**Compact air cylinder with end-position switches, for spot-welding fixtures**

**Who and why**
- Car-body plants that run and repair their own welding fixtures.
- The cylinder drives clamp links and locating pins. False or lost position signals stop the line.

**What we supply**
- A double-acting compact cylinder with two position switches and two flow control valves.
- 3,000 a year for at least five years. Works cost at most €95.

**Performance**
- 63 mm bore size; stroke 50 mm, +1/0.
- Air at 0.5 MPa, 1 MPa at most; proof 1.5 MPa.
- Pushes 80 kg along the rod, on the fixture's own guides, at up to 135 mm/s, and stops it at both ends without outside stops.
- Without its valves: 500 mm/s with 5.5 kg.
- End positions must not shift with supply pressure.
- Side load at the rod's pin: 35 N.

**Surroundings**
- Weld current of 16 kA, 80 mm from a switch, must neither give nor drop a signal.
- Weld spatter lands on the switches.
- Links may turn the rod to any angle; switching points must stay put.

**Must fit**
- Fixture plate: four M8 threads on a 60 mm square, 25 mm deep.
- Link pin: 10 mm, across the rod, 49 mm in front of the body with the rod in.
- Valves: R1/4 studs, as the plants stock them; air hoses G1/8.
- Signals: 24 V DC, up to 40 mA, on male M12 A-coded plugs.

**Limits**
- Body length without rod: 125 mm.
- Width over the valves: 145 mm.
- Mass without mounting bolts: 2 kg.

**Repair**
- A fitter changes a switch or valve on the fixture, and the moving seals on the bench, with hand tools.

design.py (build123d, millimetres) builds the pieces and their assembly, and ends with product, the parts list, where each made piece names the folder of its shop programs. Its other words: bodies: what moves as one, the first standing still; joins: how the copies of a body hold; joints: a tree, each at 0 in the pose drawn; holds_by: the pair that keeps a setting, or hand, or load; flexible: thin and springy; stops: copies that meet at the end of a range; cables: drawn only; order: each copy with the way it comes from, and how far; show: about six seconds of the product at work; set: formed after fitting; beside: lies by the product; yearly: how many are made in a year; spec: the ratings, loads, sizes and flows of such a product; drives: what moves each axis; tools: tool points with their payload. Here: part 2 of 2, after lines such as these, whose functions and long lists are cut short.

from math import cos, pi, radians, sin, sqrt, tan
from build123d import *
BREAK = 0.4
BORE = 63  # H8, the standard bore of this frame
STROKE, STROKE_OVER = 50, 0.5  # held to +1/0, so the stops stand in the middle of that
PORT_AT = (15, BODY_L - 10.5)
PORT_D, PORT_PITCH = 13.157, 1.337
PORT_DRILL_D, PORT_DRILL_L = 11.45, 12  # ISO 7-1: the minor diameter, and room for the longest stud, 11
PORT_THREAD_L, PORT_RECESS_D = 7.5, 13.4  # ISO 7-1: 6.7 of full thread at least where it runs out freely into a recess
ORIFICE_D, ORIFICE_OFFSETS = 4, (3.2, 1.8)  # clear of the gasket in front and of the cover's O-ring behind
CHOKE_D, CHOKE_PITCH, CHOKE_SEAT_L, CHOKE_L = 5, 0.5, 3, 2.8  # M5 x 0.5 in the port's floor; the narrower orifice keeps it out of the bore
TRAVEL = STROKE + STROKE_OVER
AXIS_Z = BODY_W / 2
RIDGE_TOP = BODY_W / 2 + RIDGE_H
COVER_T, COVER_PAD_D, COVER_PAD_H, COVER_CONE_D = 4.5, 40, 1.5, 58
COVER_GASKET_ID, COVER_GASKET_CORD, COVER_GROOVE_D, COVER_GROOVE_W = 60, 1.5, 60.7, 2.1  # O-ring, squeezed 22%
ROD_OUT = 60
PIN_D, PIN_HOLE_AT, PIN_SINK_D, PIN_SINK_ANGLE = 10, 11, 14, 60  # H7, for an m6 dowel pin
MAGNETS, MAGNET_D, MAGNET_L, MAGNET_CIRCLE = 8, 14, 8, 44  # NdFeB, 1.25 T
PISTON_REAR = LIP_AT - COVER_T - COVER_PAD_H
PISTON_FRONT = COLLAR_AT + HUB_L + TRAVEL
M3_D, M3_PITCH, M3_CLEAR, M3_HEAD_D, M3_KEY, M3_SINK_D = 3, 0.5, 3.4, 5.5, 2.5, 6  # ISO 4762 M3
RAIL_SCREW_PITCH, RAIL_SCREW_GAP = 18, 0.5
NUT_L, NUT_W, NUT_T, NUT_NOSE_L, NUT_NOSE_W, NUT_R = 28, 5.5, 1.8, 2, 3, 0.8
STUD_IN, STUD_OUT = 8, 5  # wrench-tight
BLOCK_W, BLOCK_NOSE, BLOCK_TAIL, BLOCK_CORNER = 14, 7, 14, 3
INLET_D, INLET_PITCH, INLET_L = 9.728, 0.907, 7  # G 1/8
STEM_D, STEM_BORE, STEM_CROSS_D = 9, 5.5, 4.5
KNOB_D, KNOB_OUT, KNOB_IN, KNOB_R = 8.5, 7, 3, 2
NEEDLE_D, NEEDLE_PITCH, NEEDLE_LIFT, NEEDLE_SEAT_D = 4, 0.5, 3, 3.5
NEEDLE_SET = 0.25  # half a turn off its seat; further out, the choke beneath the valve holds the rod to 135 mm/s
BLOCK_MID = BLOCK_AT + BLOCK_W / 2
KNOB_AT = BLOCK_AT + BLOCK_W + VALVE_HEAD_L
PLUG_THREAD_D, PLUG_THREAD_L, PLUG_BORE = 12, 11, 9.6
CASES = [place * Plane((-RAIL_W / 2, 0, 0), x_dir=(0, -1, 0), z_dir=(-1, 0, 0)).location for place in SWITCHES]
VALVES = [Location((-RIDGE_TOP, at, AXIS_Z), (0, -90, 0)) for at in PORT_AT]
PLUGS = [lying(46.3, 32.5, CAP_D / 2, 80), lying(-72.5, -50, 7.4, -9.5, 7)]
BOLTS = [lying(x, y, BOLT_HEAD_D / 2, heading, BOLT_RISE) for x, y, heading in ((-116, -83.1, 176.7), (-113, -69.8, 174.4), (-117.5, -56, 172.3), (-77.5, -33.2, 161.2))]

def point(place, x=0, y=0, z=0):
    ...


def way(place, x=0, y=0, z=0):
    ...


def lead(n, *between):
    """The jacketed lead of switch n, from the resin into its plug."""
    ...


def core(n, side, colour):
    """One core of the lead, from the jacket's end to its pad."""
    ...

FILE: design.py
def switch_steps(n):
    """Switch n is built aside: its lead is pushed through the grommet, soldered and drawn back with the board, and the case is filled under vacuum.
    The nut bar is pushed along the rail from the switch's own end of the body, and the switch is set down over it.
    The rail screws are tightened, and the shield goes on with its window over the lamp."""
    case, up, k = CASES[n], [0, 0, 1], n + 1
    return [
        {"group": f"switch {k}", "steps": [
            {"put": [f"Switch case-{k}"]},
            {"put": [f"Grommet-{k}"], "from": way(case, x=-1), "travel": 8},
            {"put": [f"Light guide-{k}"], "from": up, "travel": 8},
            {"group": f"board {k}", "steps": [
                {"put": [f"Switch board-{k}"]},
                {"put": [f"Reed capsule-{k}"], "from": way(case, z=1), "travel": 5},
                {"put": [f"Screen-{k}"], "from": way(case, z=1), "travel": 8}]},
            {"put": [f"@board {k}"], "from": way(case, z=-1), "travel": 10},
            {"put": [f"Potting-{k}"], "in_place": "poured"},
            {"put": [f"Bracket-{k}"], "from": way(case, z=-1), "travel": 10},
            {"put": [f"Case screw-{k}"], "from": way(case, z=1), "travel": 22}]},
        {"put": [f"Rail nut-{k}"], "from": way(case, x=1), "travel": 50},
        {"put": [f"@switch {k}"], "from": up, "travel": 20},
        {"put": [f"Rail screw-{2 * k - 1}", f"Rail screw-{2 * k}"], "from": up, "travel": 24},
        {"put": [f"Shield-{k}"], "from": up, "travel": 20},
        {"group": f"plug {k}", "steps": [
            {"put": [f"Plug body-{k}", f"Plug nut-{k}"]},
            {"put": [f"Plug cap-{k}"], "from": way(PLUGS[n], z=-1), "travel": 14}]},
        {"put": [f"@plug {k}"], "from": up, "travel": 20}]


FRONT, REAR = [0, -1, 0], [0, 1, 0]
PRESSURE = 0.5  # MPa; 1.0 at most
SIDE_LOAD = 35  # N at the pin hole, the most that bush and wear ring are rated for
NEEDLE_OPEN, NEEDLE_SHUT = (360 * (NEEDLE_SET - lift) / NEEDLE_PITCH for lift in (NEEDLE_LIFT, 0))
CHAMBERS = {"front": [-COVER_PAD_D / 2, PISTON_FRONT - STROKE / 2, AXIS_Z], "rear": [-COVER_CONE_D / 2, PISTON_REAR + COVER_PAD_H / 2, AXIS_Z]}
TOOL_POINT = [0, PIN_HOLE_AT - ROD_OUT, AXIS_Z]
THRUST = round(PRESSURE * pi * BORE**2 / 4)
VALVE = "right-angle flow control valve, R1/4 stud and G1/8 inlet, meter-out, 10 bar"
CORDSET = "M12 male plug with moulded-on lead, A-coded, 24 V 4 A, 2 cores in a 6 mm flame-resistant jacket"
MAGNET_COPIES = [f"Magnet-{k + 1}" for k in range(MAGNETS)]
BOLT_COPIES = [f"Mounting bolt-{k + 1}" for k in range(len(BOLTS))]

product = {
    "name": "Compact air cylinder 63 x 50 with weld-field switches",
    "yearly": 3000,
    "pieces": {
        "Body": {"folder": "body", "material": "aluminium 6063-T6", "finish": "anodised aluminium",
                 "threads": [{"male": False, "d": PORT_D, "pitch": PORT_PITCH, "from": [-RIDGE_TOP, 0, at], "to": [PORT_THREAD_L - RIDGE_TOP, 0, at]} for at in PORT_AT]
                 + [{"male": False, "d": CHOKE_D, "pitch": CHOKE_PITCH, "from": [PORT_DRILL_L - RIDGE_TOP, 0, at + offset],
                     "to": [PORT_DRILL_L + CHOKE_SEAT_L - RIDGE_TOP, 0, at + offset]} for at, offset in zip(PORT_AT, ORIFICE_OFFSETS)]},
        "Rear cover": {"folder": "rear_cover", "material": "aluminium 6061-T6", "finish": "anodised aluminium", "set": True},
        "Collar": {"folder": "collar", "material": "aluminium A380", "finish": "#8b8f91 paint"},
        "Bush": {"folder": "bush", "material": "phosphor bronze", "finish": "bronze"},
        "Choke": {"folder": "choke", "material": "brass C360", "finish": "brass",
                  "threads": [{"male": True, "d": CHOKE_D, "pitch": CHOKE_PITCH, "from": [0, 0, 0], "to": [0, 0, -CHOKE_L]}]},
        "Rod": {"folder": "rod", "material": "steel C45", "finish": "chrome", "set": True},
        "Piston plate": {"folder": "piston_plate", "material": "aluminium 6061-T6", "finish": "aluminium"},
        "Piston": {"folder": "piston", "material": "aluminium 6061-T6", "finish": "aluminium"},
        "Yoke": {"folder": "yoke", "material": "steel DC01", "finish": "zinc steel"},
        "Magnet holder": {"folder": "magnet_holder", "material": "acetal (POM)", "finish": "white plastic"},
        "Wear ring": {"folder": "wear_ring", "material": "acetal (POM)", "finish": "white plastic", "flexible": True},
        "Switch case": {"folder": "switch_case", "material": "PBT-GF30 V0", "finish": "black plastic"},
        "Light guide": {"folder": "light_guide", "material": "PC", "finish": "clear"},
        "Switch board": {"folder": "switch_board", "material": "FR4", "finish": "green plastic"},
        "Bracket": {"folder": "bracket", "material": "aluminium 6063-T6", "finish": "anodised aluminium"},
        "Screen": {"folder": "screen", "material": "steel DC01", "finish": "tin"},
        "Rail nut": {"folder": "rail_nut", "material": "steel C45", "finish": "zinc steel",
                     "threads": [{"male": False, "d": M3_D, "pitch": M3_PITCH, "from": [0, side * RAIL_SCREW_PITCH / 2, NUT_T], "to": [0, side * RAIL_SCREW_PITCH / 2, 0]} for side in (-1, 1)]},
        "Shield": {"folder": "shield", "material": "stainless steel 430", "temper": "half-hard", "finish": "stainless steel", "flexible": True},
        "Rod seal": {"bought": "pneumatic U-cup rod seal 20 x 26 x 4.5 with dust lip, NBR", "material": "rubber NBR", "finish": "black rubber", "grams": 1.5},
        "Piston seal": {"bought": "double-acting pneumatic piston seal 63 x 53 x 3.4, NBR", "material": "rubber NBR", "finish": "black rubber", "grams": 3.8},
        "Gasket": {"bought": "ORING 59.5x2", "material": "rubber NBR", "finish": "black rubber"},
        "Cover gasket": {"bought": f"ORING {COVER_GASKET_ID}x{COVER_GASKET_CORD}", "material": "rubber NBR", "finish": "black rubber"},
        "Stack cushion": {"bought": "ORING 26x2.5", "material": "rubber NBR", "finish": "black rubber"},
        "Retaining ring": {"bought": "internal circlip JIS B 2804, 65 x 2.5", "material": "spring steel", "finish": "blackened steel", "grams": 17, "flexible": True},
        "Magnet": {"bought": f"MAGNET {MAGNET_D}x{MAGNET_L}"},
        "Valve stem": {"bought": VALVE, "material": "brass CW617N", "finish": "brass", "grams": 30,
                       "threads": [{"male": True, "d": PORT_D, "pitch": PORT_PITCH, "from": [0, 0, STUD_OUT], "to": [0, 0, -STUD_IN]},
                                   {"male": False, "d": NEEDLE_D, "pitch": NEEDLE_PITCH, "from": [0, 0, KNOB_AT - KNOB_IN - NEEDLE_SET - BREAK], "to": [0, 0, BLOCK_MID + STEM_CROSS_D]}]},
        "Valve block": {"bought": VALVE, "material": "brass CW617N", "finish": "brass", "grams": 20,
                        "threads": [{"male": False, "d": INLET_D, "pitch": INLET_PITCH, "from": [0, BLOCK_TAIL, 0], "to": [0, BLOCK_TAIL - INLET_L, 0]}]},
        "Valve knob": {"bought": VALVE, "material": "acetal (POM)", "finish": "#f2cc0c plastic", "grams": 2,
                       "threads": [{"male": True, "d": NEEDLE_D, "pitch": NEEDLE_PITCH, "from": [0, 0, -KNOB_IN], "to": [0, 0, BLOCK_MID + STEM_CROSS_D + NEEDLE_SET - KNOB_AT]}]},
        "Reed capsule": {"bought": "magnetic reed contact, form A, 10 mm glass, 100 V 0.5 A, closes at 6 mT", "material": "glass", "finish": "clear", "grams": 0.1},
        "Potting": {"bought": "flexible epoxy potting resin, translucent", "material": "epoxy", "finish": "clear", "grams": 5.5},
        "Grommet": {"bought": "cable grommet for 6 mm, NBR", "material": "rubber NBR", "finish": "black rubber", "grams": 0.4},
        "Case screw": {"bought": "ISO4762 M3x16"},  # with a locking patch, tightened to 0.15 N m
        "Rail screw": {"bought": "ISO4762 M3x14"},  # with a locking patch, tightened to 0.5 N m
        "Plug body": {"bought": CORDSET, "material": "PVC", "finish": "black plastic", "grams": 17},  # its contacts are plated brass
        "Plug nut": {"bought": CORDSET, "material": "brass C360", "finish": "nickel", "grams": 9,
                     "threads": [{"male": True, "d": PLUG_THREAD_D, "pitch": 1, "from": [0, 0, PLUG_THREAD_L], "to": [0, 0, 0]}]},
        "Plug cap": {"bought": "protective cap for M12 male plugs", "material": "PVC", "finish": "clear #b8920a plastic", "grams": 1.3,
                     "threads": [{"male": False, "d": PLUG_THREAD_D, "pitch": 1, "from": [0, 0, PLUG_THREAD_L], "to": [0, 0, 0]}]},
        "Label": {"bought": "self-adhesive polyester label 60 x 14", "material": "PET", "finish": "white plastic", "grams": 0.2},
        "Mounting bolt": {"bought": "ISO4762 M8x120", "finish": "blackened steel"},
        "Link pin": {"bought": "ISO2338 10x40", "finish": "polished steel"},
    },
    "bodies": {
        "body": ["Body-1"],
        "rod": ["Rod-1", "Piston plate-1", "Piston-1", "Stack cushion-1", "Yoke-1", "Yoke-2", "Magnet holder-1", *MAGNET_COPIES, "Piston seal-1", "Wear ring-1"],
        "front needle": ["Valve knob-1"],
        "rear needle": ["Valve knob-2"],
    },
    "joins": [
        ["Rear cover-1", "Body-1", "stake"],
        ["Rod-1", "Piston-1", "stake"],  # pressed through, then swaged
        ["Bush-1", "Collar-1", "press"], ["Retaining ring-1", "Body-1", "snap"], ["Wear ring-1", "Piston-1", "snap"],
        ["Piston seal-1", "Piston-1", "snap"],  # stretched over the land into its groove
        *[[magnet, yoke, "magnet"] for magnet in MAGNET_COPIES for yoke in ("Yoke-1", "Yoke-2")],
        *[join for k in (1, 2) for join in (
            [f"Light guide-{k}", f"Switch case-{k}", "glue"], [f"Grommet-{k}", f"Switch case-{k}", "snap"],
            [f"Reed capsule-{k}", f"Switch board-{k}", "solder"], [f"Screen-{k}", f"Switch board-{k}", "solder"],
            [f"Potting-{k}", f"Switch case-{k}", "glue"], [f"Potting-{k}", f"Switch board-{k}", "glue"],  # cast in place
            [f"Shield-{k}", f"Bracket-{k}", "snap"], [f"Shield-{k}", f"Switch case-{k}", "snap"])],
        ["Label-1", "Body-1", "glue"],
    ],
    "joints": [{"name": "stroke", "type": "turn-slide", "on": "body", "moves": "rod", "at": [0, 0, AXIS_Z], "axis": FRONT, "range": [0, TRAVEL]},
               *[{"name": f"{end} throttle", "type": "screw", "on": "body", "moves": f"{end} needle", "at": point(VALVES[n], z=KNOB_AT), "axis": way(VALVES[n], z=-1),
                  "pitch": NEEDLE_PITCH, "range": [NEEDLE_OPEN, NEEDLE_SHUT], "holds_by": [f"Valve knob-{n + 1}", f"Valve stem-{n + 1}"]}
                 for n, end in enumerate(CHAMBERS)]],
    "stops": [{"joint": "stroke.slide", "at": 0, "between": ["Piston-1", "Rear cover-1"]},
              {"joint": "stroke.slide", "at": TRAVEL, "between": ["Piston plate-1", "Collar-1"]}],
    # Rated pushing at 0.5 MPa, peak at 1 MPa; it pulls with nine tenths of that. The speed is the bare cylinder's: the chokes leave about 131
    "drives": [{"joint": "stroke.slide", "by": ["Body-1", "Piston-1"], "rated": THRUST, "peak": 2 * THRUST, "speed": 500, "brake": False}],
    # The payload is pushed along the rod and runs on the fixture's own guides or links; across the rod only SIDE_LOAD is allowed.
    # There is no cushion, and the stops bear 0.77 J: the full payload at 135 mm/s, to which the chokes hold it, or 5.5 kg at 500 mm/s without them.
    "tools": [{"on": "Rod-1", "at": TOOL_POINT, "payload_kg": 80}],
    # Supply: 24 V DC, 40 mA at most, from the machine's controller, whose input is the load in series with each switch.
    # Rod-out switch: board 1, lead 1, pins 1 (+, brown) and 4 (-, blue) of plug 1. Rod-in switch: board 2, lead 2, plug 2.
    # The piston's driver is the machine's five-port valve, through the two flow control valves and their chokes; its dump valve is the emergency stop, and its soft-start valve lets the air back in.
    "cables": [
        lead(0, ([-12.5, 85, 81], [0, 1, -0.05]), ([-7, 116, 77.5], [0.5, 0.8, -0.35]), ([13, 126, 64], [0.8, 0.1, -0.6]), ([32, 126, 48], [0.7, -0.15, -0.7]),
             ([44, 120, 33], [0.45, -0.5, -0.75]), ([51.5, 108, 22], [0.3, -0.75, -0.55]), ([55, 92, 13], [0.05, -0.9, -0.4])),
        lead(1, ([17.5, 37, 83], [0.3, -1, 0]), ([29, 4, 82], [0.3, -1, -0.1]), ([33, -18, 73], [-0.05, -0.7, -0.7]), ([28, -31, 55], [-0.35, -0.45, -0.8]),
             ([14.5, -42.5, 33], [-0.6, -0.35, -0.7]), ([-4, -53, 17.5], [-0.85, -0.35, -0.35])),
        *[core(n, side, colour) for n in (0, 1) for side, colour in ((1, "brown plastic"), (-1, "blue plastic"))],
    ],
    "order": [
        {"put": ["Body-1"]},
        {"group": "cover", "steps": [
            {"put": ["Rear cover-1"]},
            {"put": ["Cover gasket-1"], "from": REAR, "travel": 8}]},
        # Greased, and held on the lip by a plain mandrel in the bore while its rim is staked.
        {"put": ["@cover"], "from": FRONT, "travel": 115},
        # The magnets go in unmagnetised, either way up; the swaged piston is magnetised along its axis in a coil, and its field is gauged.
        {"group": "piston", "steps": [
            {"put": ["Piston-1"]},
            {"put": ["Yoke-2"], "from": FRONT, "travel": 20},
            {"put": ["Magnet holder-1"], "from": FRONT, "travel": 15},
            {"put": MAGNET_COPIES, "from": FRONT, "travel": 15},
            {"put": ["Yoke-1"], "from": FRONT, "travel": 8},
            {"put": ["Stack cushion-1"], "from": FRONT, "travel": 8},
            {"put": ["Piston plate-1"], "from": FRONT, "travel": 8},
            {"put": ["Rod-1"], "from": FRONT, "travel": 34},
            {"put": ["Piston seal-1"], "from": REAR, "travel": 14},
            {"put": ["Wear ring-1"], "from": REAR, "travel": 8}]},
        # Bore, rod, seals and the bush's groove are packed with 3 g of lithium grease.
        {"put": ["@piston"], "from": FRONT, "travel": 110},
        {"group": "collar", "steps": [
            {"put": ["Collar-1"]},
            {"put": ["Rod seal-1"], "from": FRONT, "travel": 10},
            {"put": ["Bush-1"], "from": REAR, "travel": 18},
            {"put": ["Gasket-1"], "from": REAR, "travel": 14}]},
        {"put": ["@collar"], "from": FRONT, "travel": 90},
        {"put": ["Retaining ring-1"], "from": FRONT, "travel": 70},
        # The chokes are set in a weak thread lock.
        {"put": ["Choke-1", "Choke-2"], "from": [-1, 0, 0], "travel": 20},
        *[{"put": [f"Valve stem-{k}", f"Valve block-{k}", f"Valve knob-{k}"], "from": [-1, 0, 0], "travel": 12} for k in (1, 2)],
        # Each chamber is tried for leaks at 1.5 MPa, and the needles are set.
        {"put": ["Label-1"], "from": [1, 0, 2], "travel": 8},
        *[{"put": [copy], "from": [0, 0, 1], "travel": 12} for copy in (*BOLT_COPIES, "Link pin-1")],
        *switch_steps(0),
        *switch_steps(1),
    ],
    "show": [
        {"move": {"stroke.slide": TRAVEL}, "seconds": 1},
        {"light": True, "seconds": 0.5},
        {"move": {"stroke.slide": 0}, "seconds": 1},
        {"move": {"stroke.turn": 90}, "seconds": 1},
        {"move": {"stroke.slide": TRAVEL}, "seconds": 0.7},
        {"move": {"stroke.slide": 0}, "seconds": 0.7},
        {"move": {"stroke.turn": 0}, "seconds": 1},
    ],
    "beside": [*BOLT_COPIES, "Link pin-1"],
    "spec": {
        "grams": 1700,
        "volts": 24,
        "watts": 1,  # 40 mA through the closed switch and its load
        "mates": [["Body-1", "holes 60"], ["Valve block-1", "G1/8"], ["Valve block-2", "G1/8"], ["Plug nut-1", "M12x1"], ["Plug nut-2", "M12x1"]],
        "loads": [{"in": "Body-1", "bar": 10}, {"on": "Rod-1", "newtons": 2 * THRUST, "way": REAR, "at": TOOL_POINT},
                  {"on": "Rod-1", "newtons": SIDE_LOAD, "way": [0, 0, -1], "at": TOOL_POINT}],
        "flows": [{"of": "air", "bar": 10, "in": point(VALVES[n], y=BLOCK_TAIL - 2, z=BLOCK_MID), "out": chamber,
                   "open": {f"{end} throttle": NEEDLE_OPEN}, "shut": {f"{end} throttle": NEEDLE_SHUT}, "bore": 1.5} for n, (end, chamber) in enumerate(CHAMBERS.items())],
    },
}
